**Kick-off: tracked firefighting water cannon robot**

Brigades want water on tank, tunnel and warehouse fires without a crew at the nozzle. We will build a remote-controlled tracked robot that tows its hoses in and aims a water cannon. Plan for 150 a year.

- **Water:** 40 L/s from 11 bar at the inlets, adjustable from straight jet to wide fog. The waterway holds 16 bar.
- **Stability:** parked on the level, it stays on its tracks under the full jet at any aim.
- **Aim:** at least 25 degrees to each side, and from level up to 75 degrees.
- **Connections:** two 65 mm hoses on male snap couplings to GB 12514.3, each dragging with up to 1,200 N. Brigades change nozzles on a male G2 1/2 outlet.
- **Travel:** 1 m/s, and over a 120 mm kerb. A rope must be able to haul it back with 2.4 kN.
- **Transport:** within 1,600 mm long, 800 wide and 1,150 high, and under 350 kg.
- **Sight:** the operator sees the way ahead, the jet, and over obstacles from at least 1,250 mm above ground, and reads gas and air temperature.
- **Energy:** 48 V, to suit our chargers. 2.5 hours of work, with the tracks moving a fifth of the time.
- **Environment:** IP67. Radiant heat, hot debris and dirty water are normal.
- **Safety:** an emergency stop at each rear corner, which survives a 500 N knock.
- **Cost:** 25,000 euros to build, and no more than 30,000 euros of tooling in all.

We are a special-vehicle maker with our own machining, sheet-metal, welding, paint and assembly shops. Around us are foundries, forges, moulders for plastic and rubber, gear cutters, spring makers, extruders, heat treaters, platers and electronics assemblers.

**Design reasoning**

## What the water does to a 300 kg robot

If as much as 10 of the 11 bar reaches the nozzle, water leaves at √(2 × 1,000,000 / 1,000) = 44.7 m/s, so 40 kg/s push back with 1.8 kN. The robot weighs 297 kg, or 2.9 kN. The nozzle tilts about an axis 511 mm up, so a level jet turns the robot back about its last road wheels with 1,800 × 0.511 = 920 N m. I estimate that the weight holds 640 N m. The layout must therefore be low, with the battery well forward, and mass is no enemy below 350 kg.

The hoses drag with 2.4 kN. At 16 bar a 75 mm swivel is pushed apart by 1.6 × π/4 × 75² = 7.1 kN.

## Choices that shape the machine

| Question | Options | What settles it |
|---|---|---|
| Holding the jet down | Rear foot, or limiting the jet at low aim | A foot low enough to act at once grounds on kerbs, and a folding one must be raised before each move. I limit the jet, to fog alone below 25 degrees; the shortfall that leaves is too dangerous to accept, so a folding foot is still needed. |
| Hull | Welded aluminium, or welded stainless | Aluminium would save weight that the jet needs. Stainless also lives without paint inside. |
| Hull form | Pressed or cast shell, or folded sheet | A press tool or large casting pattern would eat the tooling budget. Folded sheet needs none. |
| Track motors | In line across the hull, or right-angled | From motor face to centreline there are 166 mm; the motor with its brake alone is 202 long. They point forward. |
| Nozzle feed | Single side elbow, or a return bend | An elbow alone leaves the jet 55 + 10 + 140 = 205 mm beside the pan axis: 1,800 × 0.205 = 369 N m on the pan gear. |
| High camera | Fixed post, or lifting mast | A lens at 1,250 breaks the 1,150 height limit, so the mast lifts 450 mm. |

## Pulling hoses without losing a track

Nine lugs at 60.5 mm pitch give the sprocket an effective radius of 87 mm. The hoses need 2,400 × 0.087 / 2 = 104 N m per side. Each bought 1.8 kW motor with a 22:1 reducer gives 118 N m rated and 225 peak. At 3,000 rpm it drives the track at 9 × 0.0605 × 136 / 60 = 1.2 m/s.

The couplings sit 244 mm up, where the controller's tipping limit of 500 N m allows only 2.0 kN of drag. A two-legged sling from the robot's kit therefore takes the drag to the tow eye, on a shackle with a 16 mm pin, which also takes the rope that hauls the robot back. Its steel-rope legs are 1.2 m long and end in broad aramid straps, each hitched round a hose 1.1 m behind its coupling; that leaves about 140 mm of hose slack. As the legs slope to the floor, their pull passes 182 mm above the ground at the last road wheels: 2,400 × 0.182 = 437 N m.

The sprocket teeth reach 17 mm into 18 mm lugs. Each side has four sprung wheel pairs. The last pair has the stiffest spring, 46 N/mm against 15 and 25, because the jet throws load onto it. A spring pushes the idler forward to take up belt that rising wheels free, and an M12 bolt behind it takes the pull in reverse. The idler is raised for the kerb: the belt's underside there is 232 − 55 − 22 = 155 mm up.

Each sprocket shaft runs in two 6207 bearings in its own housing, behind a double-lip seal, so belt load stays off the reducer.

## Aiming without fighting the jet

The return bend brings the jet's line through both the pan and the tilt axis, so the gears carry only friction and unbalance. About 8 kg of nozzle and water at 0.25 m is 20 N m. A 4 N m gearmotor on a 50:1 worm at roughly 40% efficiency gives 80 N m, and 75 rpm becomes 9 degrees/s. The 4.6 degree worm locks itself, with no brake.

Pan and tilt use the same elbow casting, housing, cap, worm wheel and stop ring. One pattern and one set of fixtures serve both, which suits the tooling limit. A four-point bearing takes the 7.1 kN. A weep hole lets out what passes the water seal before it reaches the lower bearing.

At the nozzle, a fixed 64 mm baffle leaves a gap of 1,040 mm². A sleeve sliding 30 mm round it shapes jet or fog without changing that gap.

## The wet path stays outside the hull

Two inlets with check valves join in a cast fork. A DN65 pipe runs over the sealed lid to the cannon, so a leak wets only the deck space. At 16 bar its wall sees 1.6 × 68.1 / (2 × 4) = 14 MPa. The inlets droop, so pipe and fork drain through valves that open when pressure falls. A branch feeds a spray head against radiant heat.

## Materials and processes at 150 a year

| Pieces | Material | Process, and what it asks |
|---|---|---|
| Hull shell, sides, lid | stainless steel 304 | Laser, folding, welding; one thickness per piece |
| Deck panels | steel DC01 | Laser and folding; welded from flat blanks |
| Swing arms, bell cranks | structural steel S355 | Plasma-cut plate, faced; all bores in one set-up |
| Wheels, axles, sprocket halves | steel C45 | Turned; teeth milled |
| Drive shafts, worms | alloy steel 42CrMo4 | Turned; worm threads hardened |
| Inlet fork | stainless steel 304 | Sand-cast round a core; weld faces milled |
| Swivel elbows, return bend | aluminium A356 | Sand-cast round cores; seats machined |
| Pattern sleeve, sensor head | aluminium A356 | Investment-cast; ribs and bosses come free |
| Swivel housings | aluminium 6061-T6 | Milled from block; each pair of seats bored together |
| Mast guides | acetal (POM) | Milled; they slide dry |

Tracks, motors, shocks, bearings, couplings, cameras and battery are bought.

## Power, signals and cables

A 48 V, 60 Ah pack feeds both drivers through a contactor and 50 A fuses. A converter supplies 24 V to one control board. The stop buttons act in series on the contactor, the small-motor relay and the brakes.

Besides a gasketed hatch, only two cable glands pierce the lid inside its seal. As the cannon pans just 60 degrees in all, its cables hang in loops and need no slip ring. Slack inside lets the lid rise 250 mm before anything is unplugged. Nobody reaches under it on the hoist alone: four steel props from the robot's kit, 230 mm long and 13 mm across flats, first screw into the rim's corner bosses and take the lid's own M8 screws on top.

## Building it and getting back in

Weld and leak-test the hull. Fit drives, idlers, arms and rollers. Push the idlers back, lay on the endless belts from the side, then add the outer sprocket halves and outer wheels. Wire the hull, close the lid, then add waterway, mast column, deck, cannon, nozzle and sensor head.

Fuses and contactor are reached through a gasketed hatch behind the screwed nose panel. Battery and board need the lid hoisted off, which is slow; I accept that to keep the seal simple.

## Check against the brief

| Target | Verdict |
|---|---|
| 40 L/s from 11 bar | To be tested. The gap needs about 8 bar, leaving 3 for losses. |
| 16 bar | Pipe met at 14 MPa, where 304 yields at 205; castings and joints to be proof-tested. |
| On its tracks at any aim | **Missed.** The full jet is free from 25 degrees up: 1,631 × 0.511 − 761 × 0.455 = 487 N m, though by estimate the hull then squats 5 degrees. Level, only 500 / 0.511 = 0.98 kN is allowed, so below 25 degrees the controller gives only fog. |
| Aim | Met with the robot's own nozzle: 30 degrees each way, 0 to 85 up. Another may not go below 25 until the foot is there. |
| Couplings, outlet | Met: GB 12514.3 halves, G2 1/2. |
| Hose drag 2 × 1,200 N | **Missed** on a wet floor: full drag needs a grip of 2.4 / 2.91 = 0.82, so a dry one. There the drives suffice, and the sling keeps the moment at 437 of the 500 N m allowed; its hold on the hoses is to be tested. |
| 1 m/s | Met: 1.2. |
| 120 mm kerb | To be tested. |
| 2.4 kN rope | Eye met: 2,400 / (2 × 9 × 10) = 13 MPa shear behind its hole, of about 0.58 × 205 = 119; the stern plate is to be tested. Hauling is open: without power the brakes stay shut, and the tracks skid only where the grip is under 2.4 / 2.91 = 0.82. A way to release them by hand must be worked out. |
| Size | Met: 1,370 × 720 × 1,030 mm, nozzle at its longest and mast down. |
| 350 kg | Met: 297. |
| Sight and readings | Met: cameras ahead, on the nozzle and on the mast, lens at 1,430 mm; gas and temperature sensor in the head. |
| 48 V, 2.5 h | 48 V met. Run time to be tested: 0.5 h × 4.0 kW + 2.5 h × 0.25 kW = 2.6 of 2.9 kWh. |
| IP67, heat, debris, dirty water | To be tested. |
| Stops, 500 N | Post met at 17 of 205 MPa, with the knock on the button's top; button and hull skin to be tested. |
| Cost | Neither build nor tooling is costed; both need quotes. Folded hull, shared swivel parts and bought drives serve it. |

The jet limit is the main weakness. The controller watches water pressure, pitch and track torque, and opens the jet to fog or raises it. Below 25 degrees it gives only fog, because a stop would freeze a low jet and sit the robot back on its sprockets. Fog leaves in a cone of 120 degrees, so I estimate 1,800 × cos 60° × 0.511 = 460 N m. Another nozzle on the outlet may give no fog. When the sleeve's position signal is missing, the controller therefore holds the aim at 25 degrees or more, and no water may be sent until it is there. A pump surge that outruns those axes, or follows a stop, can still sit the robot back until the pump is throttled. Whoever presses a stop stands right there.

A self-locking folding foot must bear at the stern, 227 mm behind the last road wheels: 640 + 2,900 × 0.227 = 1,300 N m against 920. Its hinge, drive and lock are still to be worked out, for at least (920 − 640) / 0.227 = 1.2 kN, and so is how it folds above the belly, clear of kerbs, hoses and sling. Only with it down may a low jet be given.

The foot isn't in the model that follows, and holds up its release. Sling and props, as kit, aren't in it either. Its control notes still let the sleeve narrow the fog below 25 degrees as far as the pressure allows; the fog-only rule, and the hold at 25 degrees without a sleeve signal, must be written in before release. Still to be tested are the push of fog, whether the sling's straps hold and keep both couplings slack, and the full level jet on wet ground, which takes a grip of 1.8 / 2.9 = 0.62. The buyer must say whether full drag is also to be met on a wet floor.

design.py (build123d, millimetres) builds the pieces and their assembly, and ends with product, the parts list, where each made piece names the folder of its shop programs. Its other words: bodies: what moves as one, the first standing still; joins: how the copies of a body hold; joints: a tree, each at 0 in the pose drawn; stops: copies that meet at the end of a range; loops: pins that close a linkage; couples: gears, screws, belts and cables; springs: their two ends; order: each copy with the way it comes from, and how far; show: about six seconds of the product at work; yearly: how many are made in a year; spec: the ratings, loads, sizes and flows of such a product; drives: what moves each axis; tools: tool points with their payload; harnesses: wires and cables with their ends, holds and runs, cut to length. Part 1 of 4:

FILE: design.py
"""Tracked firefighting robot with a 40 L/s monitor and a lifting sensor mast. x: to its right, y: forward, z: up."""
from collections import defaultdict
from contextlib import contextmanager
from math import acos, asin, atan2, cos, degrees, dist, hypot, pi, radians, sin, tan

from build123d import *


# Running gear. Points are (y, z); "out" is measured outward from the middle of a track.
TRACK_X, TRACK_WIDTH, TRACK_BAND, TRACK_TREAD, TRACK_LINKS = 290, 140, 12, 10, 38
HEEL_Y, HEEL_R = 80, 115  # the stiff belt bows out behind the last road wheel, by the 8 mm of length that the wheels need to drop
LUG_WIDTH, LUG_FLANK = 62, [(11, 0), (10, 7), (3, 18)]  # half thickness and height; the teeth bear on the 8 degree foot
SPROCKET, SPROCKET_D, SPROCKET_HALF, SPROCKET_DISC = (0, 155), 160, 41, 8
SPROCKET_TEETH, TOOTH_TIP_D, TOOTH_ROOT_D, TOOTH_GAP, TOOTH_FLANK, TOOTH_ROOT_R, TOOTH_TIP_R = 9, 158, 116, 20, 8, 7.5, 3
WHEEL_D, IDLER_D, ROLLER_D, WHEEL_Z = 100, 110, 76, 72
WHEEL_OUT, WHEEL_WIDTH, WHEEL_WEB = 35, 27, 19
REAR_WHEELS = [(145 + 185 * k, WHEEL_Z) for k in range(3)]
FRONT_WHEEL, IDLER, ROLLERS = (780, WHEEL_Z), (850, 232), [(255, 290), (466, 290)]
ARM_T, ARM_BOSS_R, ARM_PIVOT_R, ARM_LUG_R = 25, 29, 22, 11
ARM_PIVOT, ARM_EYE, ARM_SHOCK_ANGLE = (100, 68), (0, 42), 93  # from the wheel's centre
CRANK_PIVOT, CRANK_EYE, CRANK_SHOCK_ANGLE = (-80, 63), (-61, 132), 155
SEAT_GRIP = 0.02  # a bearing's outer ring in an N7 seat; radial bearings that are tight on both rings have C3 clearance
HUB_BEARING, BUSH_D = (20, 42, 16), 26  # bearing 3004-2RS
HUB_SHOULDER_D, HUB_GROOVE_D, HUB_GROOVE_W, EYE_D = 36, 44.5, 1.85, 10.2  # circlip DIN 472
SHOCK_EXTENDED, SHOCK_STROKE, SHOCK_SAG = 150, 40, 12  # drawn as they stand under the robot's weight
SHOCK_LENGTH, SHOCK_EYE, SHOCK_ROD_D, SPRING_SEAT, SPRING_COLLAR_T = SHOCK_EXTENDED - SHOCK_SAG, 12, 10, 21, 7
SPRING_LENGTH = SHOCK_LENGTH - SHOCK_EYE - SPRING_COLLAR_T - SPRING_SEAT
SPRING_D, SPRING_WIRE, FRONT_SPRING_D, FRONT_SPRING_WIRE = 44, 5, 48, 6  # 15 N/mm at the middle wheels, 25 at the first
CORNER_SPRING_D, CORNER_SPRING_WIRE = 50, 7  # 46 N/mm: the last wheels carry the drives and take the jet's moment
BUMP_D, BUMP_T, BUMP_SQUEEZE, PACKER_T = 24, 8, 3, 5  # the stroke ends on a rubber; a packer under it stops the first wheels sooner
GUSSET, POST_D = (46, 70, 6), 30  # along the shock post, along the wall, and the corner that clears the post's weld
SHOCK_POST_END, SHOCK_SOCKET, SHOCK_THREAD, CLEVIS_SLOT, CLEVIS_SCREW = -10, 20, 16, ARM_T + 0.6, 30
PLATE_OUT, PLATE_T, TENSION_POST, POST_BAR = 27, 6, (754, IDLER[1]), (20, 80)
# A spring pushes each idler forward in its guide, and takes up the belt that the wheels free: 34 mm at full bump. A bolt, locked against the carrier
# while the wheels hang, takes the pull in reverse; the lugs would then need 44 mm of slack to ride out of the sprocket.
IDLER_GUIDE, GUIDE_LENGTH, GUIDE_CORNER, CARRIER_PLAY, CARRIER_TAIL, CARRIER_EDGE = (70, 40, 5, 10), 80, 3, 0.6, 74, 2.5  # the bore is broached
IDLER_TRAVEL, IDLER_RETRACT, KEEPER_Y, BACKSTOP_Z = 30, 12, -64, 20
IDLER_SPRING_D, IDLER_SPRING_WIRE, IDLER_POCKET = 23, 3.2, 48
GUIDE_START = TENSION_POST[0] + POST_BAR[0] / 2
IDLER_SPRING_LENGTH = IDLER[0] - CARRIER_TAIL + IDLER_POCKET - GUIDE_START
ROLLER_BEARING_OUT, ROLLER_BEARING_W, ROLLER_WAIST_D = 46, 12, 35  # bearings 6004; the lugs pass the waist

# Hull. The outline's third number is the bend's inside radius.
HULL_X, SIDE_T, SHELL_T, HULL_TOP, BELLY, STERN, BOW = 199, 8, 5, 240, 70, -82, 838
HULL_LINE = [(20, HULL_TOP), (-20, HULL_TOP, 8), (STERN, 211, 16), (STERN, BELLY, 55), (780, BELLY, 8), (BOW, 140, 8), (BOW, HULL_TOP)]
WALL_OUT, FLOOR = HULL_X + SIDE_T - TRACK_X, BELLY + SHELL_T
STERN_SLOPE = degrees(atan2(HULL_LINE[1][1] - HULL_LINE[2][1], HULL_LINE[1][0] - HULL_LINE[2][0]))
# The lid carries deck, waterway, monitor and mast, and is hoisted off with them, by M6 eye bolts in the deck's corner posts, once the tail screws
# and its own eight are out. These are reached behind the nose panel and through plugged holes in the deck, with the monitor panned fully left
RIM_TOP, RIM_T, LID_T, LID_SEAL_T, LID_SEAL_FREE, LID_X, LID_Y = HULL_TOP - 2, 8, 8, 4, 6, 194, (22, 830)
HATCH_X, HATCH_Y, LID_BOSS_D, ACCESS_D = 168, (54, 797), 16, 16
# Behind the nose panel, a hatch in the lid opens on the fuses, the contactor and the battery's plus pole
SERVICE, SERVICE_Y, SERVICE_RIM, COVER_T, COVER_SEAL_T, COVER_SQUEEZE = (218, 92), 746, 22, 5, 2, 0.3
SHELF, SHELF_Z, CONTACTOR_AT, FUSE_AT = (230, 67, 6), 155, (58, 772), (-56, 778)
LID_TOP = RIM_TOP + LID_SEAL_T + LID_T
LID_SCREWS = [(s * 183, 37 + 259 * k) for s in (-1, 1) for k in range(4)]
CHARGE_AT, VENT_AT = (74, 158), (135, 178)  # on the stern, away from fire and debris
FLOOR_BARS, BAR_H, BAR_SCREW_X = (320, 450, 485, 755), 15, 100
STOP_X, STOP_Y, STOP_TOP, KEY_AT = 165, -44, 298, (-74, 158)
STOP_FOOT = HULL_TOP + (STOP_Y - HULL_LINE[1][0]) * tan(radians(STERN_SLOPE))
DRIVE_FACE, DRIVE_BOLT_R, DRIVE_BEARING, DRIVE_KEY = 166, 54, (35, 72, 17), (8, 7, 50)  # bearing 6207, key DIN 6885
DRIVE_SHAFT_D, DRIVE_KEYS, DRIVE_KEYSEAT, DRIVE_KEYWAY = 30, (-31, 124), 4, 18.3
DRIVE_FLANGE, DRIVE_LAND_D, DRIVE_GASKET_T = 31.3, 96, 2  # the land seats on the wall and leaves the gasket 1.7
BATTERY, BATTERY_Y, PAD_T, PAD_FREE, STOP_BLOCK = (320, 230, 145), 620, 4, 6, (16, 30, 20)
TRAY_T, TRAY_Z = 6, FLOOR + BAR_H
BOARD, BOARD_AT, BOARD_LIFT = (170, 100, 1.6), (0, 405), 12
BOARD_HOLES = [(x, y) for x in (-80, 0, 80) for y in (-45, 0, 45) if x or y]
DRIVER_X, DRIVER_Y, CONVERTER_Y, ATTITUDE_Y, ATTITUDE_SCREW_X = 140, 390, 225, 325, 27
DRIVER_H, CONTACTOR_H, FUSE_H = 62, 58, 58
TRAY_UNIT_SCREWS = [(s * DRIVER_X, DRIVER_Y + y) for s in (-1, 1) for y in (-66, 66)] + [(0, CONVERTER_Y + y) for y in (-52, 52)]
TRAY_UNIT_SCREWS += [(s * ATTITUDE_SCREW_X, ATTITUDE_Y) for s in (-1, 1)]
SHELF_SCREWS = [(x + s * half, y) for (x, y), half in ((CONTACTOR_AT, 32), (FUSE_AT, 48)) for s in (-1, 1)]
LID_GLANDS, RADIO_AT, SOUNDER_AT = [(-115, 375), (115, 375)], (115, 190), (115, 640)

# Deck
DECK_X, DECK_T, DECK_Z, DECK_FOOT, DECK_NOSE, DECK_BREAK, DECK_TAIL = 198, 2, 360, 241, 835, 250, (-17, 295)
DECK_LINE = [(DECK_NOSE, DECK_FOOT), (DECK_NOSE, 310, 2), (757, DECK_Z, 2), (DECK_BREAK, DECK_Z, 2), (*DECK_TAIL, 2), (DECK_TAIL[0], DECK_FOOT)]
DECK_SLOPE = degrees(atan2(DECK_Z - DECK_TAIL[1], DECK_BREAK - DECK_TAIL[0]))
PLINTH_Y, PLINTH_X, TUNNEL_R = (88, 258), 6, 56
TUNNEL_Z = DECK_Z - DECK_T - TUNNEL_R
EDGE_SCREW_X, NOSE_SEAM = 185, 770
DECK_POSTS, TAIL_SCREWS = [(x, 488 + y) for x in (-182, 182) for y in (-217, 0, 217)], [(s * x, 251) for s in (-1, 1) for x in (72, EDGE_SCREW_X)]
ANTENNA_X, ANTENNA_Y, CABLE_BUSH, MAST_GROMMET = 136, 50, (-132, 525), (-142, 152)
LAMP_X, RANGER_X, NOSE_Z = 136, 68, 277

# Waterway
PIPE_D, PIPE_WALL, PIPE_Z, PIPE_END, COLLAR_D, COLLAR_LENGTH = 76.1, 4, 305, 5, 102, 30  # DN65
WELD_SOCKET_D, LEG_SOCKET_D, WELD_SOCKET, WELD_PLAY, WELD_BEVEL = 68, 74, 4, 0.2, 3  # a spigot centres each butt weld and backs its root
PEDESTAL, PEDESTAL_X, FOOT_T, PEDESTAL_TOP, TOP_T, RISER_TOP, GAUGE_Z = 120, 50, 6, 350, 11, 356, 315
FOOT_BOLTS, SADDLE_Y, SADDLE_BOLTS = [(x, y) for x in (-85, 85) for y in (-62, 62)], 60, (-62, 62)
FORK_Y, FORK_R, FORK_D, FORK_WALL, FORK_LEG, FORK_CAST_LEG = -132, 58, 80, 6, 16, 31
INLET_SPLAY, INLET_DROOP, CHECK_NECK, CHECK_LENGTH, POPPET_LIFT, CHECK_FLATS = 7, 16, 40, 86, 18, 83
PORT_R, BLEED_Z, DRAIN_Z, LEFT_BLEED, LUG_Z, LUG_ANGLES = 42, 29, 34, 52, -6, (-50, 130)  # angles from the top
SEAT_D, SEAT_Z, SEAT_SHOULDER, SEAT_END, POPPET_D, POPPET_FACE = 46, 55, 64, 67, 52, (36, 52.4, 3)  # the face's bore, place and thickness
COUPLING_NECK, COUPLING_HEAD, RELEASE_TRAVEL = (63.5, 40, 73.5), (68.5, 94), 9.5  # male half of a 65 mm snap coupling, GB 12514.3
SPIGOT_D, SPIGOT_THREAD, SPIGOT_LENGTH, SPIDER_T = 68, 72, 31, 16  # M72 x 2
CURTAIN_AT, CURTAIN_TOP, CURTAIN_D, CURTAIN_BEND = (-97, 454), 455, 14, 28

# Monitor. A swivel is drawn along z from its inlet face, with the worm along x.
PAN_Y, ELEVATION, FLANGE_D, FLANGE_T = 480, 25, 170, 10
PAN_Z = PEDESTAL_TOP + TOP_T + FLANGE_T
WATERWAY_D, BORE_D, ELBOW_R, ELBOW_START, LOOP_R, ELBOW_END = 76, 63, 50, 90, 60, 55
TILT_X = ELBOW_START + ELBOW_R  # the jet's line meets both axes, so that it loads neither worm
LOOP_X = TILT_X + FLANGE_T
SWEEPS, OVERRUN = {"pan": (-30, 30), "tilt": (-ELEVATION, 85 - ELEVATION)}, 3  # between the end switches; the stops lie so much beyond them
SWIVEL_D, SWIVEL_H, CAP_T, SWIVEL_SEATS, COLLAR_OD, SPINDLE_END = 134, 69, 10, (19, 59), 88, 83
SWIVEL_BEARING, THRUST_BEARING = (75, 95, 10), (80, 106, 13)  # a 6815, and a four-point bearing for the water's 7 kN
MODULE, WHEEL_TEETH, WORM_D, WORM_LEAD, WORM_OFFSET, WORM_Z, WORM_BOSS, WORM_END = 2, 50, 25, 6.3, 62.7, 40, 58, 68
WORM_SPAN, TAIL_BEARING, HEAD_BEARING = 45, (15, 32, 9), (15, 35, 11)  # a 7002 and a 7202, their outer faces so far from the middle
SHIM_T = 0.5  # each bearing stack is measured as built, and shimmed from 0.1 to 1.1 in steps of 0.05 to an end float under 0.05
WORM_SEATS = TAIL_BEARING[0] - 0.01, HEAD_BEARING[0] + 0.01  # a push fit and a press fit, ground
LEAD_ANGLE = degrees(asin(MODULE / WORM_D))
WHEEL_FACE, WHEEL_OD, WHEEL_BORE, BACKLASH, TIP_RELIEF, WORM_THREAD, WORM_ROOT_GAP = 16, 105, 78, 0.3, 0.3, 19, 1.4
SWIVEL_KEY, SWIVEL_KEY_Z, SWIVEL_KEYSEAT, SWIVEL_KEYWAY, KEY_ANGLES = (8, 7, 28), 44.5, 4, 42.3, (0, 180)
STOP_RING_Z, STOP_RING_T, STOP_RING_D, NOTCH_D, STOP_SCREW_R = 49, 7, 101, 88, 65
SWIVEL_FOOT, SEAL_LAND, CLIP_ROOM_D, WHEEL_ROOM_D, CAP_SEAL, WEEP_AT = 15, 14, 90, 105.6, (111.2, 1.5), (-19, 16)
WORM_BORES = [(HEAD_BEARING[1], WORM_BOSS - WORM_SPAN + HEAD_BEARING[2]), (33, WORM_BOSS + WORM_SPAN - TAIL_BEARING[2]), (TAIL_BEARING[1] - SEAT_GRIP, WORM_BOSS + WORM_SPAN),
              (26, WORM_BOSS + WORM_SPAN + 1), (12.2, 2 * WORM_BOSS)]  # diameter and depth
TAIL_LEAD_IN, TAIL_LEAD_ANGLE = 2.4, 14  # leads the worm's O-ring into its bore; the back-cutter's flank that is nearest to ISO 3601-2's 15 degrees
TAIL_MOUTH_D = WORM_BORES[-1][0] + 2 * TAIL_LEAD_IN * tan(radians(TAIL_LEAD_ANGLE))
FACE_SEAL, FACE_SEAL_DEPTH = (81, 89), 2.3  # O-ring 82 x 3
KNOB_D, KNOB_LENGTH, FLUTES, FLUTE_D, FLUTE_R, FLUTE_LENGTH = 44, 36, 8, 10, 24.5, 29
MOTOR_SCREWS = [(a, b) for a in (-20, 20) for b in (-20, 20)]
# The nozzle is drawn along z from the tilt axis, with y toward its underside.
OUTLET_THREAD, OUTLET_PITCH, OUTLET_END = 75.18, 2.309, 88  # G2 1/2, ISO 228
TAIL_FACE_Z, TAIL_FLANGE, TAIL_THREAD, TAIL_END, BARREL_Z, NOZZLE_BORE = OUTLET_END + 4, (72, 98), 66, 126, 106, 58  # M66 x 1.5
BAND_Z, BAND_T, BAND_D, BAND_EAR, BAND_SLIT, BARREL_SEAT = 178, 25, 108, (16, 20), 2, 88
SLEEVE_Z, SLEEVE_LENGTH, SLEEVE_BORE, SLEEVE_STROKE, NOZZLE_TIP, BAFFLE_END = 245, 120, 80, 30, 350, 359
LIP_D, LIP_DEPTH, BAFFLE_D, BAFFLE_RIM = 72, 4, 64, NOZZLE_TIP + 3.5
ACTUATOR_Y, ACTUATOR_SEAT, POD_CAMERA_Y, POD_X, POD_T = 68, 28.2, 99, 42, 2
POD_LINE = [(50, 233), (120, 233, 5), (120, 150, 5), (80, 100)]
POD_SCREWS = (62, 100)

# Mast
MAST_AT, COLUMN, INNER_TUBE, MAST_BASE_Z, MAST_BASE_T, COLUMN_TOP, LIFT = (-108, 145), (40, 80, 3, 5), (25, 60, 2, 4), 296, 10, 920, 450
MAST_BOLTS = [(x, y) for x in (-37, 37) for y in (-42, 42)]
GUIDE_FLANGE, GUIDE_SKIRT, PISTON_H, PLUG_H, PISTON_PINS, WELD_ROOM, LIFT_NUT = 6, 18, 70, 25, (-19, 19), 3, 32
PISTON_TOP = COLUMN_TOP - GUIDE_SKIRT - LIFT
HEAD_AT, HEAD, HEAD_WALL, HEAD_FLOOR_T, LENS_Z, LENS_THREAD = (-128, 142), (100, 150, 88), 5, 5, 48, 42
HEAD_Z, LENS_LAMPS, LENS_LAMP_R = COLUMN_TOP + GUIDE_FLANGE, 8, 15.5
HEAD_SCREWS, HEAD_SOCKET, HEAD_VENT = [(x, y) for x in (-38, 38) for y in (-63, 63)], (-30, 44), (-37, 15)
GUARD_TOP, GUARD_SCREWS, GUARD_WINDOWS, STAY_Y, STAY = 899, [494 + 117 * k for k in range(4)], [566 + 111 * k for k in range(3)], 101, 16

# Standard parts: coarse pitch, head diameter, key, button head (diameter, height, key), spanner size, hexagon head height
PITCH = {3: 0.5, 4: 0.7, 5: 0.8, 6: 1, 8: 1.25, 10: 1.5, 12: 1.75}
CAP_HEAD = {3: (5.5, 2.5), 4: (7, 3), 5: (8.5, 4), 6: (10, 5), 8: (13, 6), 10: (16, 8)}
BUTTON_HEAD = {3: (5.7, 1.65, 2), 4: (7.6, 2.2, 2.5), 6: (10.5, 3.3, 4), 8: (14, 4.4, 5), 10: (17.5, 5.5, 6)}
HEXAGON = {8: (13, 5.3), 10: (16, 6.4), 12: (18, 7.5)}
X, Y, Z = Vector(1, 0, 0), Vector(0, 1, 0), Vector(0, 0, 1)
CUT = Mode.SUBTRACT


def polar(r, angle, centre=(0, 0)):
    return centre[0] + r * cos(radians(angle)), centre[1] + r * sin(radians(angle))


def circle_of(r, count, first=0):
    return [polar(r, first + 360 * k / count) for k in range(count)]


def plus(a, b):
    return a[0] + b[0], a[1] + b[1]


def facing(origin, z=Z, x=None):
    """A plane at origin whose normal is z."""
    z = Vector(z).normalized()
    x = Vector(x) if x is not None else Y if abs(z.X) > 0.9 else X
    return Plane(origin, x_dir=x - z * x.dot(z), z_dir=z)


def level(z):
    return Plane.XY.offset(z)


def radial(r, angle, z):
    """The plane that touches a cylinder about z."""
    return facing((*polar(r, angle), z), polar(1, angle), Z)


def slope_z(y):
    return DECK_Z - (DECK_BREAK - y) * tan(radians(DECK_SLOPE))


def deck_over(x, y):
    """The plane of the deck's outer face above a point."""
    (y0, z0, *_), (y1, z1, *_) = next((a, b) for a, b in zip(DECK_LINE, DECK_LINE[1:]) if b[0] < y <= a[0])
    return facing((x, y, z0 + (z1 - z0) * (y - y0) / (y1 - y0)), (0, z1 - z0, y0 - y1))


# wheel, pivot, lower shock pin, upper shock pin
STATIONS = [(w, plus(w, pivot), plus(w, eye), polar(SHOCK_LENGTH, angle, plus(w, eye))) for w, pivot, eye, angle in
            [*((w, ARM_PIVOT, ARM_EYE, ARM_SHOCK_ANGLE) for w in REAR_WHEELS), (FRONT_WHEEL, CRANK_PIVOT, CRANK_EYE, CRANK_SHOCK_ANGLE)]]
FLANGE_BOLTS, CAP_SCREWS = [polar(75, a) for a in range(-20, 201, 55)], [polar(61, a) for a in (-130, -50, 50, 130)]
INLET_SCREWS = [polar(55, ELEVATION + a) for a in (-120, -60, 60, 120)]
REAR_SLOPE = facing((0, DECK_BREAK, DECK_Z), (0, *polar(1, 90 + DECK_SLOPE)))
STERN_FACE, TAIL_FACE, NOSE_FACE = facing((0, STERN, 0), -Y), facing((0, DECK_TAIL[0], 0), -Y), facing((0, DECK_NOSE, NOSE_Z), Y)
ACCESS_HOLES = [deck_over(*p) for p in LID_SCREWS if p[1] < NOSE_SEAM]
NOSE_SCREWS = [plane for x in (-EDGE_SCREW_X, EDGE_SCREW_X) for plane in (deck_over(x, NOSE_SEAM + 14), facing((x, DECK_NOSE, NOSE_Z + 8), Y))]
PAN = facing((0, PAN_Y, PAN_Z))
JET = Vector(0, *polar(1, ELEVATION))
TILT = facing((TILT_X, PAN_Y + 2 * LOOP_R, PAN_Z + ELBOW_START + ELBOW_R), -X, JET)
NOZZLE = facing(TILT.origin - X * TILT_X, JET, X)


# Sockets and cable entries of the bought units: kind, the middle of the mouth, and the way out
PHASE_STUDS, SUPPLY_STUDS = [(x, -10) for x in (-15, 0, 15)], [(-11, 45), (11, 45)]
CONTACTOR_STUDS, FUSE_STUDS, MINUS_STUD, PLUS_STUD = [(-13, 0), (13, 0)], [(-26, 0), (0, 0), (26, 0)], (-40, 0), (0, 0)
BATTERY_BACK, BATTERY_FRONT = (facing((0, s * BATTERY[1] / 2, 115), Y * s) for s in (-1, 1))
MINUS_POLE, PLUS_POLE = BATTERY_BACK.offset(6), BATTERY_FRONT.offset(6)
DRIVER_TOP, CONTACTOR_TOP, FUSE_TOP = level(DRIVER_H + 3), level(CONTACTOR_H + 3), level(FUSE_H + 3)
SOCKETS = {
    "Battery": {"enable": ("M8 3", BATTERY_BACK.from_local_coords((0, 15, 8)), -Y), "charge": ("XT60 2", BATTERY_BACK.from_local_coords((35, 15, 8)), -Y)},
    "Charging socket": {"lead": ("lead", (0, 0, -10), -Z)}, "Attitude sensor": {"lead": ("lead", (0, 0, 22), Z)},
    "Main fuse": {"feed": ("lead", (42, 0, 30), X), "aux": ("lead", (13, -13, 50), -Y)},
    "Contactor": {"coil": ("lead", (0, -17, CONTACTOR_H), Z)},
    "Converter": {"in": ("XT30 2", (-16, 30, 42), Z), "out": ("lead", (16, 30, 34), Z)},
    "Traction driver": {"sensors": ("Micro-Fit 2x5", (13, -66, 14), -Y), "bus": ("Micro-Fit 2x2", (0, 18, 70), Z)},
    "Track motor": {"phases": ("lead", (292, 0, -42), X), "sensors": ("lead", (280, 0, -108), -Z)},
    "Stop button": {"tags": ("solder", (0, 0, -30), -Z)}, "Key switch": {"lead": ("lead", (0, 0, -14), -Z)},
    "Radio": {**{name: ("M8 4", (x, 68, 22), Y) for name, x in (("head", -34), ("nozzle", -14), ("bus", 14), ("front", 34))},
              "left": ("SMA", (-22, -68, 22), -Y), "right": ("SMA", (22, -68, 22), -Y)},
    "Sounder": {"lead": ("lead", (0, -26, 20), -Y)}, "Antenna base": {"jack": ("SMA", (0, 0, -22), -Z)},
    "Lamp": {"plug": ("M8 3", (0, 0, -30), -Z)}, "Ranger": {"plug": ("M8 3", (0, 0, -30), -Z)}, "Front camera": {"plug": ("M8 4", (0, 0, -30), -Z)},
    "Lift motor": {"plug": ("M12 5", (8, 133, -20), Y)}, "Swivel motor": {"plug": ("M12 5", (-36, 0, 32), -Z)},
    "Curtain valve": {"plug": ("M8 3", (0, 0, 42), Z)}, "Sleeve actuator": {"plug": ("M8 5", (0, 0, 134), -Z)}, "Pressure transmitter": {"plug": ("M8 4", (0, 0, 53), Z)},
    "Nozzle camera": {"plug": ("M5 4", (0, 0, -22), -Z)}, "Heat probe": {"plug": ("M5 3", (0, 0, 13), Z)},
    "Sensor hub": {"terminals": ("spring", (0, 0, -18), -Z), **{name: ("JST GH 4", (x, y, 18), Z) for name, x, y in (("front", 6, -58), ("rear", 8, -26), ("gas", 38, -44))}},
    "Head camera": {"lead": ("lead", (0, 0, -30), -Z)}, "Gas sensor": {"lead": ("lead", (0, 0, -9), -Z)}}
SOCKET_SIZES = {"M12 5": (12,), "M5 3": (5,), "M5 4": (5,), "M8 5": (8,), "M8 3": (8,), "M8 4": (8,), "SMA": (6.3,), "XT30 2": (11, 6), "XT60 2": (16, 8), "JST GH 4": (8.3, 4.3), "Micro-Fit 2x5": (16, 8), "Micro-Fit 2x2": (9, 8)}


# ---------------------------------------------------------------- features

def outline(corners, plane=Plane.XY):
    """Sketch through corners (u, v) or (u, v, radius)."""
    with BuildSketch(plane) as sketch:
        Polygon(*[c[:2] for c in corners], align=None)
        for c in corners:
            if len(c) > 2 and c[2]:
                fillet(sketch.vertices().sort_by_distance((c[0], c[1], 0))[0], c[2])
    return sketch.sketch


def bent_section(line, t, plane):
    """Section of a sheet that lies to the left of line; a corner's third number is its inside radius."""
    near, far = [], []
    for k, c in enumerate(line):
        ways = [(Vector(*b[:2]) - Vector(*a[:2])).normalized() for a, b in zip(line, line[1:])][max(k - 1, 0):k + 1]
        normals = [Z.cross(w) for w in ways]
        across = Vector(*c[:2]) + (normals[0] + normals[-1]) * (t / (1 + normals[0].dot(normals[-1])))
        left = ways[0].cross(ways[-1]).Z > 0
        near.append((c[0], c[1], c[2] + t * left) if len(c) > 2 else c)
        far.append((across.X, across.Y, c[2] + t * (not left)) if len(c) > 2 else (across.X, across.Y))
    return outline(near + far[::-1], plane)


def rod(d, start, end, plane=Plane.XY, at=((0, 0),), mode=Mode.ADD):
    with BuildSketch(plane.offset(start)) as sketch:
        with Locations(*at):
            Circle(d / 2)
    extrude(sketch.sketch, end - start, mode=mode)


def block(w, h, start, end, plane=Plane.XY, at=((0, 0),), r=0, mode=Mode.ADD):
    with BuildSketch(plane.offset(start)) as sketch:
        with Locations(*at):
            RectangleRounded(w, h, r) if r else Rectangle(w, h)
    extrude(sketch.sketch, end - start, mode=mode)


def span(xs, ys, zs, r=0, mode=Mode.ADD):
    block(xs[1] - xs[0], ys[1] - ys[0], *zs, at=[(sum(xs) / 2, sum(ys) / 2)], r=r, mode=mode)


def hexagon(flats, start, end, plane=Plane.XY, mode=Mode.ADD):
    with BuildSketch(plane.offset(start)) as sketch:
        RegularPolygon(flats / 2, 6, major_radius=False)
    extrude(sketch.sketch, end - start, mode=mode)


def turned(outside, inside=(), start=0, edge=0.5, plane=Plane.XY, mode=Mode.ADD):
    """A body of revolution about the plane's normal. Steps are (diameter, end) or (diameter, end diameter, end); square outer corners are chamfered."""
    def run(steps):
        z, points = start, []
        for step in steps:
            points += [(step[0] / 2, z), (step[-2] / 2, step[-1])]
            z = step[-1]
        return points
    loop = run(outside) + run(inside or [(0, outside[-1][-1])])[::-1]
    loop = [Vector(*p) for p, before in zip(loop, loop[-1:] + loop) if p != before]
    corners = []
    for a, b, c in zip(loop[-1:] + loop, loop, loop[1:] + loop[:1]):
        u, v = (b - a).normalized(), (c - b).normalized()
        broken = edge and b.X > 0 and u.cross(v).Z > 0.99 and min((b - a).length, (c - b).length) > 2.1 * edge
        corners += [b - u * edge, b + v * edge] if broken else [b]
    section = outline([(p.X, p.Y) for p in corners], Plane(plane.origin, x_dir=plane.x_dir, z_dir=-plane.y_dir))
    revolve(section, Axis(plane.origin, plane.z_dir), mode=mode)


def groove(small_d, large_d, start, width, plane=Plane.XY):
    turned([(large_d, start + width)], [(small_d, start + width)], start, 0, plane, CUT)


def broken_groove(floor_d, d, start, width, edge=0.4):
    """A groove round the outside, with both its edges chamfered."""
    r, end = d / 2, start + width
    revolve(outline([(r, start - edge), (r, end + edge), (r - edge, end), (floor_d / 2, end), (floor_d / 2, start), (r - edge, start)], Plane.XZ), Axis.Z, mode=CUT)


def holes(d, at, plane, depth):
    """Holes from the plane inward."""
    rod(d, -depth, 0, plane, at, CUT)


def drilled(d, plane, depth):
    """A blind hole with the drill's point."""
    turned([(0, d, -depth), (d, 0)], (), -depth - 0.3 * d, 0, plane, CUT)


def tapped(d, at, plane, depth):
    """Blind tapped holes: the thread at its major diameter, then the tap drill and its point."""
    core, floor = round(d - PITCH[d] + 0.01, 1), -depth - 2 * PITCH[d]
    for p in at:
        turned([(0, core, floor), (core, -depth), (d, 0)], (), floor - 0.3 * core, 0, facing(plane.from_local_coords(p), plane.z_dir), CUT)


def countersunk(d, at, plane, depth):
    """Clearance holes for ISO 10642 screws."""
    clear, head = 1.1 * d + 0.2 * (d == 8), 2.24 * d
    for p in at:
        turned([(clear, (clear - head) / 2), (clear, head, 0)], (), -depth, 0, facing(plane.from_local_coords(p), plane.z_dir), CUT)


def keyseat(key, shaft_d, depth, middle, angle=0):
    with BuildSketch(radial(shaft_d / 2 - depth, angle, middle)) as sketch:
        SlotOverall(key[2], key[0])
    extrude(sketch.sketch, depth + 1, mode=CUT)


def keyway(key, reach, start, end):
    span((0, reach), (-key[0] / 2, key[0] / 2), (start, end), mode=CUT)


def link(a, ra, b, rb):
    """Sketch of two circles and their common tangents."""
    way, turn = degrees(atan2(b[1] - a[1], b[0] - a[0])), degrees(acos((ra - rb) / dist(a, b)))
    with BuildSketch() as sketch:
        with BuildLine():
            CenterArc(b, rb, way - turn, 2 * turn)
            Line(polar(rb, way + turn, b), polar(ra, way + turn, a))
            CenterArc(a, ra, way + turn, 360 - 2 * turn)
            Line(polar(ra, way - turn, a), polar(rb, way - turn, b))
        make_face()
    return sketch.sketch


def pipe_bend(d, start, axis, angle, mode=Mode.ADD):
    with BuildSketch(start) as sketch:
        Circle(d / 2)
    revolve(sketch.sketch, axis, angle, mode=mode)


def sockets(name):
    for kind, mouth, out in SOCKETS[name].values():
        if size := SOCKET_SIZES.get(kind):
            (rod if len(size) == 1 else block)(*size, -8, 0, facing(mouth, out))


def box_tube(section, length):
    w, h, wall, r = section
    block(w, h, 0, length, r=r)
    block(w - 2 * wall, h - 2 * wall, 0, length, r=r - wall, mode=CUT)


def inside(section, play):
    return section[0] - 2 * section[2] - play, section[1] - 2 * section[2] - play


# ---------------------------------------------------------------- hull

def make_hull_shell():
    with BuildPart() as p:
        extrude(bent_section(HULL_LINE, SHELL_T, Plane.YZ), HULL_X, both=True)
        holes(12, [(-STOP_X, 0), (STOP_X, 0)], facing((0, STOP_Y, STOP_FOOT), (0, *polar(1, 90 + STERN_SLOPE))), SHELL_T)
        holes(20, [KEY_AT, CHARGE_AT], STERN_FACE, SHELL_T)
        holes(20.5, [VENT_AT], STERN_FACE, SHELL_T)
    return p.part


def make_hull_side():
    ears = [(BOW, 258, 10), (680, 258, 20), (615, 282, 20), (490, 312, 30), (235, 312, 30), (115, 272, 15), (95, HULL_TOP, 10)]
    with BuildPart() as p:
        extrude(outline([(y, z, r + SHELL_T) for y, z, r in HULL_LINE[1:-1]] + ears), SIDE_T)
        holes(88.4, [SPROCKET], level(SIDE_T), SIDE_T)
        holes(9, [plus(SPROCKET, b) for b in circle_of(DRIVE_BOLT_R, 6)], level(SIDE_T), SIDE_T)
        holes(16, [s[1] for s in STATIONS] + [s[3] for s in STATIONS] + ROLLERS, level(SIDE_T), SIDE_T)
    return p.part


def make_hull_rim():
    with BuildPart() as p:
        span((-HULL_X, HULL_X), (HULL_LINE[0][0], BOW - SHELL_T), (0, RIM_T))
        span((-HATCH_X, HATCH_X), HATCH_Y, (0, RIM_T), 12, CUT)
        holes(LID_BOSS_D + 0.3, LID_SCREWS, level(RIM_T), RIM_T)
    return p.part


def make_lid_boss():
    """A blind nut, welded all round under the rim. The lid seats on its top, which sets the gasket's squeeze."""
    with BuildPart() as p:
        turned([(21, -RIM_T), (LID_BOSS_D, LID_SEAL_T)], start=-18)
        tapped(8, [(0, 0)], level(LID_SEAL_T), 14)
    return p.part


def make_stop_block():
    with BuildPart() as p:
        block(*STOP_BLOCK[:2], 0, STOP_BLOCK[2])
    return p.part


def make_deck_lug():
    with BuildPart() as p:
        span((-10, 10), (HULL_TOP - TAIL_SCREWS[0][1], 9), (-10, 0))
        holes(6, [(0, 0)], level(0), 10)
    return p.part


def make_floor_bar():
    with BuildPart() as p:
        block(2 * HULL_X - 30, 20, 0, BAR_H)
        holes(6, [(-BAR_SCREW_X, 0), (BAR_SCREW_X, 0)], level(BAR_H), BAR_H)
    return p.part


def make_lid_gasket():
    with BuildPart() as p:
        span((-LID_X, LID_X), LID_Y, (0, LID_SEAL_FREE), 8)
        span((-HATCH_X, HATCH_X), HATCH_Y, (0, LID_SEAL_FREE), 12, CUT)
        holes(LID_BOSS_D, LID_SCREWS, level(LID_SEAL_FREE), LID_SEAL_FREE)
    return p.part


UNIT_STUDS = [plus(RADIO_AT, (0, y)) for y in (-68, 68)] + [plus(SOUNDER_AT, (x, 0)) for x in (-35, 35)]
COVER_STUDS = [(x * (SERVICE[0] + SERVICE_RIM) / 6, SERVICE_Y + y * (SERVICE[1] + SERVICE_RIM) / 2) for x in (-3, -1, 1, 3) for y in (-1, 1)]
FOOT_STUDS, SADDLE_STUDS = [plus(b, (0, PAN_Y)) for b in FOOT_BOLTS], [(x, SADDLE_Y) for x in SADDLE_BOLTS]


def make_lid():
    """Posts and studs are welded on, so that only the hatch and the two glands pierce it inside the gasket."""
    top = level(LID_T)
    with BuildPart() as p:
        span((-LID_X, LID_X), LID_Y, (0, LID_T), 8)
        holes(9, LID_SCREWS, top, LID_T)
        holes(25, LID_GLANDS, top, LID_T)
        block(*SERVICE, 0, LID_T, at=[(0, SERVICE_Y)], r=12, mode=CUT)
    return p.part


def cover_plate(t):
    with BuildPart() as p:
        block(SERVICE[0] + 2 * SERVICE_RIM, SERVICE[1] + 2 * SERVICE_RIM, 0, t, at=[(0, SERVICE_Y)], r=11)
        holes(8, COVER_STUDS, level(t), t)
    return p.part


def make_service_cover():
    return cover_plate(COVER_T)


def make_service_gasket():
    with BuildPart() as p:
        add(cover_plate(COVER_SEAL_T))
        block(*SERVICE, 0, COVER_SEAL_T, at=[(0, SERVICE_Y)], r=12, mode=CUT)
    return p.part


def make_fuse_shelf():
    with BuildPart() as p:
        block(*SHELF[:2], 0, SHELF[2], at=[(0, BOW - SHELL_T - SHELF[1] / 2)])
        holes(4, SHELF_SCREWS, level(SHELF[2]), SHELF[2])
    return p.part


def make_tow_eye():
    with BuildPart() as p:
        extrude(outline([(0, -22), (0, 22), (-36, 22, 16), (-36, -22, 16)]), 10)
        holes(18, [(-18, 0)], level(10), 10)
    return p.part


def make_key_boss():
    with BuildPart() as p:
        turned([(54, 20)], [(22, 20)], edge=1)
    return p.part


def make_stop_post():
    height = STOP_TOP - STOP_FOOT
    with BuildPart() as p:
        turned([(32, height)], [(20, height - 18), (20.5, height - 14), (22, height)], -10, 0)
        split(bisect_by=facing((0, 0, 0), (0, *polar(1, 90 + STERN_SLOPE))))
    return p.part


def stub_pin(steps, thread=0, depth=0):
    """A pin whose spigot is welded into the hull's side."""
    with BuildPart() as p:
        turned([(15.7, WALL_OUT), *steps], start=WALL_OUT - SIDE_T + 2)
        if thread:
            tapped(thread, [(0, 0)], level(steps[-1][-1]), depth)
    return p.part


def make_pivot_pin():
    return stub_pin([(34, -ARM_T / 2 - 1.2), (19.88, PLATE_OUT)], 10, 18)


def shock_post_blank():
    return stub_pin([(POST_D, -34), (24, -26), (22, SHOCK_POST_END)])


def make_shock_post():
    """The screw's shoulder stands in a socket, so that its thread takes no bending."""
    with BuildPart() as p:
        add(shock_post_blank())
        holes(10, [(0, 0)], level(SHOCK_POST_END), SHOCK_SOCKET)
        tapped(8, [(0, 0)], level(SHOCK_POST_END - SHOCK_SOCKET), SHOCK_THREAD)
    return p.part


def make_post_gusset():
    """Drawn from the post's root, x outward and y along the shock. It leads the post's moment into the wall below the rim."""
    (reach, height, corner), r = GUSSET, POST_D / 2
    with BuildPart() as p:
        extrude(outline([(corner, r), (reach, r), (reach, r + 8), (8, r + height), (0, r + height), (0, r + corner)]), SIDE_T / 2, both=True)
    return p.part


def make_roller_pin():
    """It ends short of the outer bearing, so that the cap clamps both inner rings and their spacer."""
    end = ROLLER_BEARING_OUT + ROLLER_BEARING_W
    return stub_pin([(26, -end), (19.98, end - 0.5)], 10, 18)


def make_tension_post():
    """Drawn along x, outward from the middle of the track."""
    with BuildPart() as p:
        block(*POST_BAR, WALL_OUT, PLATE_OUT, Plane.YZ)
        holes(12, [(0, 0)], facing((0, POST_BAR[0] / 2, BACKSTOP_Z), Y), POST_BAR[0])
        tapped(8, [(0, 0)], Plane.YZ.offset(PLATE_OUT), 12)
    return p.part


def make_idler_guide():
    """Drawn along z from the post, with x upward. The axle passes its open slots, and the keeper screw's head runs in the closed one."""
    height, width, wall, r = IDLER_GUIDE
    axle = IDLER[0] - GUIDE_START
    with BuildPart() as p:
        block(height, width, 0, GUIDE_LENGTH, r=r)
        block(*inside(IDLER_GUIDE, 0), 0, GUIDE_LENGTH, r=GUIDE_CORNER, mode=CUT)
        with BuildSketch(facing((0, 0, GUIDE_LENGTH), Y, Z)):
            SlotCenterToCenter(2 * (GUIDE_LENGTH - axle + IDLER_RETRACT), 28)
        extrude(amount=width, both=True, mode=CUT)
        with BuildSketch(facing((-height / 2, 0, axle + KEEPER_Y + (IDLER_TRAVEL - IDLER_RETRACT) / 2), X, Z)):
            SlotOverall(IDLER_TRAVEL + IDLER_RETRACT + CAP_HEAD[6][0], 11)
        extrude(amount=wall, mode=CUT)
    return p.part


# ---------------------------------------------------------------- running gear

def track_runs():
    """The wheels that the track wraps, anticlockwise from the sprocket: centre, radius, and the normals at which it meets and leaves each."""
    wheels = [(SPROCKET, SPROCKET_D / 2), ((HEEL_Y, WHEEL_Z - WHEEL_D / 2 + HEEL_R), HEEL_R), (FRONT_WHEEL, WHEEL_D / 2), (IDLER, IDLER_D / 2), *((c, ROLLER_D / 2) for c in ROLLERS[::-1])]
    leaves = [degrees(atan2(b[1] - a[1], b[0] - a[0]) - acos((ra - rb) / dist(a, b))) for (a, ra), (b, rb) in zip(wheels, wheels[1:] + wheels[:1])]
    return [(c, r, leaves[k - 1], leaves[k - 1] + (leaves[k] - leaves[k - 1]) % 360) for k, (c, r) in enumerate(wheels)]


def track_loop(out):
    runs = track_runs()
    with BuildSketch() as sketch:
        with BuildLine():
            for (c, r, meet, leave), (c2, r2, _, _) in zip(runs, runs[1:] + runs[:1]):
                CenterArc(c, r + out, meet, leave - meet)
                Line(polar(r + out, leave, c), polar(r2 + out, leave, c2))
        make_face()
    return sketch.sketch


def track_link(count):
    """The plane on the track's inner face, so many links on from the back of the sprocket: x along the track, z outward."""
    runs, legs = track_runs(), []
    for (c, r, meet, leave), (c2, r2, _, _) in zip(runs, runs[1:] + runs[:1]):
        legs.append((radians(leave - meet) * (r + TRACK_BAND / 2), dist(polar(r, leave, c), polar(r2, leave, c2))))
    length = sum(map(sum, legs))
    s = (radians((180 - runs[0][2]) % 360) * (SPROCKET_D + TRACK_BAND) / 2 + count * length / TRACK_LINKS) % length
    for (c, r, meet, leave), (arc, straight) in zip(runs, legs):
        if s <= arc + straight:
            normal = meet + (leave - meet) * min(s / arc, 1)
            return facing(polar(max(s - arc, 0), normal + 90, polar(r, normal, c)), polar(1, normal), polar(1, normal + 90))
        s -= arc + straight


def make_track():
    thick, half = TRACK_BAND + TRACK_TREAD, TRACK_WIDTH / 2
    gap = [(-13, half + 1), (-8, 40), (-18, 38), (-18, 28), (-7, 26), (-6, 4), (6, 4), (13, half + 1)]
    flank = [(LUG_FLANK[0][0], 3), *((along, -height) for along, height in LUG_FLANK)]
    lug = [(-along, out) for along, out in flank] + flank[::-1]
    links = [track_link(k / 2) for k in range(2 * TRACK_LINKS)]
    with BuildPart() as p:
        extrude(track_loop(thick), half, both=True)
        chamfer(p.edges().filter_by(Plane.XY), 5)
        extrude(track_loop(0), half, both=True, mode=CUT)
        extrude([outline([(a, b * (-1) ** k) for a, b in gap], at.offset(TRACK_BAND)).face() for k, at in enumerate(links)], TRACK_TREAD + 1, mode=CUT)
        extrude([outline(lug, facing(at.origin + at.y_dir * LUG_WIDTH / 2, -at.y_dir, at.x_dir)).face() for at in links[::2]], LUG_WIDTH)
    return p.part


def hub_seat(thickness=ARM_T):
    """Seat of the wheel bearing, with its shoulder and a DIN 472 groove."""
    d, width = HUB_BEARING[1] - SEAT_GRIP, HUB_BEARING[2]
    turned([(HUB_SHOULDER_D, -width / 2), (d, width / 2), (HUB_GROOVE_D, width / 2 + HUB_GROOVE_W), (d, thickness / 2)], (), -thickness / 2, 0, mode=CUT)


def suspension_arm(pivot, eye, root, root_r):
    with BuildPart() as p:
        with BuildSketch() as sketch:
            add(link((0, 0), ARM_BOSS_R, pivot, ARM_PIVOT_R))
            add(link(root, root_r, eye, ARM_LUG_R))
            edges = sketch.edges()
            ways = lambda v: [e.tangent_at(t) for e in edges for t in (0, 1) if (e.position_at(t) - Vector(v)).length < 1e-4]
            fillet([v for v in sketch.vertices() if abs(ways(v)[0].dot(ways(v)[1])) < 0.99], 5)
        extrude(amount=ARM_T / 2, both=True)
        hub_seat()
        holes(BUSH_D, [pivot], level(ARM_T / 2), ARM_T)
        holes(EYE_D, [eye], level(ARM_T / 2), ARM_T)
    return p.part


def make_swing_arm():
    return suspension_arm(ARM_PIVOT, ARM_EYE, (12, 8), 16)


def make_bell_crank():
    return suspension_arm(CRANK_PIVOT, CRANK_EYE, CRANK_PIVOT, 18)


CARRIER_H, CARRIER_T = inside(IDLER_GUIDE, CARRIER_PLAY)


def make_idler_carrier():
    half = CARRIER_H / 2
    with BuildPart() as p:
        extrude(outline([(-CARRIER_TAIL, -half, 4), (30, -half, 29), (30, half, 29), (-CARRIER_TAIL, half, 4)]), CARRIER_T / 2, both=True)
        chamfer(p.edges().filter_by(Plane.XY), CARRIER_EDGE)
        hub_seat(CARRIER_T)
        holes(IDLER_SPRING_D + 1, [(0, 0)], facing((-CARRIER_TAIL, 0, 0), -X), IDLER_POCKET)
        holes(6, [(0, 0)], facing((KEEPER_Y, -half, 0), -Y), half)
    return p.part


def make_idler_spring():
    return ring(IDLER_SPRING_D - 2 * IDLER_SPRING_WIRE, IDLER_SPRING_D, IDLER_SPRING_LENGTH)  # drawn as the room that its coils take


def make_pivot_bush():
    with BuildPart() as p:
        turned([(BUSH_D + 0.06, ARM_T / 2), (34, PLATE_OUT - 0.2)], [(20, PLATE_OUT - 0.2)], -ARM_T / 2 - 1)
    return p.part


def make_axle():
    end, seat = WHEEL_OUT + WHEEL_WEB - 0.5, HUB_BEARING[2] / 2
    with BuildPart() as p:
        turned([(19.95, -WHEEL_OUT), (26, -seat), (20.01, seat), (20.01, 19.95, seat + 1), (19.95, end)], start=-end)
        for way in (Z, -Z):
            tapped(10, [(0, 0)], facing(way * end, way), 18)
    return p.part


def make_axle_spacer():
    with BuildPart() as p:
        turned([(26, WHEEL_OUT)], [(20.2, WHEEL_OUT)], HUB_BEARING[2] / 2)
    return p.part


def wheel(d):
    with BuildPart() as p:
        turned([(d - 6, d, 3), (d, WHEEL_WIDTH - 2), (d, d - 4, WHEEL_WIDTH)], [(20, WHEEL_WEB), (d - 18, d - 12, WHEEL_WIDTH)])
    return p.part


def make_road_wheel():
    return wheel(WHEEL_D)

def make_idler_wheel():
    return wheel(IDLER_D)


def make_hub_cap():
    with BuildPart() as p:
        revolve(outline([(0, 0), (34, 0), (34, 6, 3), (15, 10, 20), (0, 10)], Plane.XZ), Axis.Z)
        countersunk(10, [(0, 0)], level(10), 10)
    return p.part


def make_roller():
    with BuildPart() as p:
        turned([(ROLLER_D, -WHEEL_OUT), (ROLLER_WAIST_D, WHEEL_OUT), (ROLLER_D, 60)], [(42 - SEAT_GRIP, -ROLLER_BEARING_OUT), (28, ROLLER_BEARING_OUT), (42 - SEAT_GRIP, 60)], -60)
    return p.part


def make_roller_spacer():
    with BuildPart() as p:
        turned([(26, ROLLER_BEARING_OUT)], [(20.5, ROLLER_BEARING_OUT)], -ROLLER_BEARING_OUT)
    return p.part


def make_roller_cap():
    with BuildPart() as p:
        turned([(26, 3), (54, 7.5), (54, 30, 10)])
        countersunk(10, [(0, 0)], level(10), 10)
    return p.part


def make_side_plate():
    lower, upper = [], []
    for y, _ in REAR_WHEELS:
        lower += [(y + 50, 140, 15), (y + 78, 112, 22), (y + 124, 112, 22), (y + 142, 138, 8)]
        upper += [(y + 38, 172, 10), (y + 56, 206, 15), (y + 90, 218, 22)]
    back, front = TENSION_POST[0] - 10, TENSION_POST[0] + 28  # a spanner passes behind it to the idler's bolt
    nose = [(676, 106, 20), (740, 108, 30), (front, 156, 30), (front, 250, 11), (back, 250, 11), (back, 186, 10), (700, 178, 25)]
    with BuildPart() as p:
        extrude(outline([(138, 140, 15), *lower, *nose, *upper[::-1], (162, 202, 10), (138, 190, 10)]), PLATE_T)
        holes(11, [s[1] for s in STATIONS], level(PLATE_T), PLATE_T)
        holes(9, [TENSION_POST], level(PLATE_T), PLATE_T)
    return p.part


SHOCK_NOSE = SPRING_SEAT + BUMP_T - BUMP_SQUEEZE + SHOCK_STROKE - SHOCK_SAG
SHOCK_CYLINDER = SHOCK_NOSE + 8


def make_shock_rod():
    piston = SHOCK_CYLINDER + SHOCK_SAG
    with BuildPart() as p:
        extrude(outline([(-10, 17), (-10, -10, 9.9), (10, -10, 9.9), (10, 17)], Plane.YZ), 17, both=True)
        rod(18, -26, -17, Plane.YZ)
        block(CLEVIS_SLOT, 22, -11, 17, mode=CUT)
        turned([(CORNER_SPRING_D, SPRING_SEAT), (SHOCK_ROD_D, piston), (20, piston + 6)], start=17, edge=0)
        rod(10, 0, 17, Plane.YZ, mode=CUT)
        rod(8, -26, 0, Plane.YZ, mode=CUT)
    return p.part


def make_shock_body():
    top = SHOCK_LENGTH - SHOCK_EYE
    with BuildPart() as p:
        turned([(28, top - 18), (30, top)], [(SHOCK_ROD_D + 0.1, SHOCK_CYLINDER), (20.1, SHOCK_CYLINDER + SHOCK_STROKE + 12), (0, top)], SHOCK_NOSE, 0)
        extrude(outline([(-10, top), (10, top), (10, SHOCK_LENGTH + 10, 9.9), (-10, SHOCK_LENGTH + 10, 9.9)], Plane.YZ), 9.8, both=True)
        rod(10.1, -10, 10, Plane.YZ, [(0, SHOCK_LENGTH)], CUT)
    return p.part


def make_coil_spring():
    return ring(SPRING_D - 2 * SPRING_WIRE, SPRING_D, SPRING_LENGTH)  # drawn as the room that its coils take


def make_corner_spring():
    return ring(CORNER_SPRING_D - 2 * CORNER_SPRING_WIRE, CORNER_SPRING_D, SPRING_LENGTH)  # drawn as the room that its coils take


def make_front_spring():
    return ring(FRONT_SPRING_D - 2 * FRONT_SPRING_WIRE, FRONT_SPRING_D, SPRING_LENGTH)  # drawn as the room that its coils take


def make_spring_collar():
    with BuildPart() as p:
        turned([(33.5, 0), (CORNER_SPRING_D - 1, SPRING_COLLAR_T)], [(30, SPRING_COLLAR_T)], -4, 0)  # M30 x 1.5
    return p.part


# ---------------------------------------------------------------- track drives, drawn outward from the gearmotor's face

def make_drive_housing():
    with BuildPart() as p:
        turned([(128, DRIVE_FLANGE), (DRIVE_LAND_D, HULL_X - DRIVE_FACE), (88, 81)], [(DRIVE_BEARING[1] - SEAT_GRIP, 71), (62, 81)])
        holes(9, circle_of(DRIVE_BOLT_R, 6), level(DRIVE_FLANGE), DRIVE_FLANGE)
    return p.part


def make_drive_gasket():
    with BuildPart() as p:
        turned([(128, DRIVE_GASKET_T)], [(DRIVE_LAND_D, DRIVE_GASKET_T)], edge=0)
        holes(8.5, circle_of(DRIVE_BOLT_R, 6), level(DRIVE_GASKET_T), DRIVE_GASKET_T)
    return p.part


def make_drive_shaft():
    shoulder = TRACK_X - SPROCKET_HALF - DRIVE_FACE
    end = shoulder + 2 * SPROCKET_HALF - 1
    with BuildPart() as p:
        turned([(DRIVE_SHAFT_D - 0.03, 0), (35.01, 20), (44, 54), (35.01, shoulder), (DRIVE_SHAFT_D - 0.03, end)], start=-60)
        tapped(12, [(0, 0)], level(end), 28)
        for middle in DRIVE_KEYS:
            keyseat(DRIVE_KEY, DRIVE_SHAFT_D, DRIVE_KEYSEAT, middle)
    return p.part


def sprocket_teeth():
    """The teeth reach 17 mm into the belt's 18 mm lugs. Their flanks are steeper than the friction angle, so that the pull does not lift the belt."""
    root, tip = TOOTH_ROOT_D / 2, TOOTH_TIP_D / 2
    mouth = TOOTH_GAP / 2 + (tip + 1 - root) * tan(radians(TOOTH_FLANK))
    gap = outline([(root, -TOOTH_GAP / 2, TOOTH_ROOT_R), (tip + 1, -mouth), (tip + 1, mouth), (root, TOOTH_GAP / 2, TOOTH_ROOT_R)])
    with BuildSketch() as sketch:
        Circle(tip)
        with PolarLocations(0, SPROCKET_TEETH, 180):
            add(gap, mode=CUT)
        fillet([v for v in sketch.vertices() if abs(hypot(v.X, v.Y) - tip) < 0.01 and abs(v.Y) > 0.01], TOOTH_TIP_R)
    return sketch.sketch


def make_sprocket_half():
    teeth = SPROCKET_HALF - SPROCKET_DISC
    with BuildPart() as p:
        turned([(SPROCKET_D, SPROCKET_HALF)], start=teeth)
        extrude(sprocket_teeth(), teeth)
        holes(DRIVE_SHAFT_D, [(0, 0)], level(SPROCKET_HALF), SPROCKET_HALF)
        holes(16, circle_of(36, 4, 45), level(SPROCKET_HALF), SPROCKET_HALF)
        keyway(DRIVE_KEY, DRIVE_KEYWAY, 0, SPROCKET_HALF)
    return p.part


def make_end_washer():
    return ring(13, 48, 5)


def make_track_motor():
    """Right-angle reducer, brushless motor, brake and encoder; the motor points along x."""
    along = facing((0, 0, -66), X)
    with BuildPart() as p:
        extrude(outline([(-62, -62, 61), (70, -62, 4), (70, 62, 4), (-62, 62, 61)], level(-130)), 130)
        turned([(71.95, 3)], [(62, 3)], edge=0)
        block(104, 104, 70, 90, along, r=30)
        block(110, 110, 90, 225, along, r=14)
        turned([(102, 270), (84, 292)], start=225, edge=2, plane=along)
        holes(50.1, [(0, 0)], level(0), 70)
        holes(8, circle_of(DRIVE_BOLT_R, 6), level(0), 18)
    return p.part


def make_track_motor_output():
    with BuildPart() as p:
        turned([(50, -0.5)], [(DRIVE_SHAFT_D, -0.5)], -69.9)
        keyway(DRIVE_KEY, DRIVE_KEYWAY, -70, 0)
    return p.part


# ---------------------------------------------------------------- electrics in the hull

def make_battery():
    with BuildPart() as p:
        block(*BATTERY[:2], 0, BATTERY[2], r=8)
        for face, stud in ((BATTERY_BACK, MINUS_STUD), (BATTERY_FRONT, PLUS_STUD)):
            rod(18, 0, 6, face, [stud])
            rod(6, 6, 20, face, [stud])
        sockets("Battery")
    return p.part


def make_battery_strap():
    half, top, foot = BATTERY[1] / 2, BATTERY[2] + PAD_T - BAR_H, FLOOR_BARS[3] - BATTERY_Y
    line = [(-foot - 10, 0), (-half, 0, 2), (-half, top, 2), (half, top, 2), (half, 0, 2), (foot + 10, 0)]
    with BuildPart() as p:
        extrude(bent_section([(y + (1 if y > 0 else -1), *rest) for y, *rest in line], 2, Plane.YZ), 15, both=True)
        holes(6.6, [(0, -foot), (0, foot)], level(2), 2)
    return p.part


def make_battery_pad():
    with BuildPart() as p:
        block(30, BATTERY[1] - 10, 0, PAD_FREE)
    return p.part


TRAY_BOLTS = [(x, y) for x in (-BAR_SCREW_X, BAR_SCREW_X) for y in FLOOR_BARS[:2]]


def make_tray():
    half = [(40, CONVERTER_Y - 62, 5), (40, 306, 5), (166, 306, 5), (166, 468, 5)]
    with BuildPart() as p:
        extrude(outline(half + [(-x, y, r) for x, y, r in half[::-1]]), TRAY_T)
        holes(6.6, TRAY_BOLTS, level(TRAY_T), TRAY_T)
        holes(4, TRAY_UNIT_SCREWS, level(TRAY_T), TRAY_T)
        holes(4.2, [plus(BOARD_AT, h) for h in BOARD_HOLES], level(TRAY_T), TRAY_T)
    return p.part


def make_control_board():
    with BuildPart() as p:
        block(*BOARD[:2], 0, BOARD[2])
        holes(3.2, BOARD_HOLES, level(BOARD[2]), BOARD[2])
    return p.part


def flanged_case(name, w, h, height, screws, r=4, studs=(), hole=4.5):
    """A bought unit on a 3 mm foot with two clearance holes, and its M6 terminal studs."""
    with BuildPart() as p:
        block(w, h, 0, height, r=r)
        block(2 * abs(screws[0]) + 14, 2 * abs(screws[1]) + 14, 0, 3, r=4)
        holes(hole, [screws, (-screws[0], -screws[1])], level(3), 3)
        if studs:
            rod(13, height, height + 3, at=studs)
            rod(6, height + 3, height + 14, at=studs)
        sockets(name)
    return p.part


def make_traction_driver():
    return flanged_case("Traction driver", 44, 116, DRIVER_H, (0, 66), studs=PHASE_STUDS + SUPPLY_STUDS)


def make_converter():
    return flanged_case("Converter", 70, 88, 34, (0, 52))


def make_attitude_sensor():
    return flanged_case("Attitude sensor", 40, 30, 22, (ATTITUDE_SCREW_X, 0))


def make_contactor():
    return flanged_case("Contactor", 50, 50, CONTACTOR_H, (32, 0), 24, CONTACTOR_STUDS)


def make_main_fuse():
    return flanged_case("Main fuse", 84, 26, FUSE_H, (48, 0), studs=FUSE_STUDS)


def make_radio():
    return flanged_case("Radio", 90, 120, 36, (0, 68), hole=8)


def make_sounder():
    return flanged_case("Sounder", 52, 52, 40, (35, 0), 25, hole=8)


def make_stop_button():
    with BuildPart() as p:
        revolve(outline([(0, -30), (9.5, -30), (9.5, -10), (11, -10), (11, 0), (16, 0), (16, 9), (14, 10), (14, 24, 9), (0, 24)], Plane.XZ), Axis.Z)
    return p.part


def make_key_switch():
    with BuildPart() as p:
        turned([(22, 0), (36, 4), (20, 8)], start=-14)
    return p.part


def make_key_tag():
    with BuildPart() as p:
        block(3, 12, 8, 16)
        block(30, 58, 16, 23, at=[(0, -18)], r=10)
    return p.part


def make_charging_socket():
    with BuildPart() as p:
        turned([(22, 0), (32, 3), (28, 14)], start=-10)
    return p.part


def make_vent():
    with BuildPart() as p:
        turned([(20, 0), (23, 8)], start=-16)
        hexagon(24, 0, 4)
    return p.part
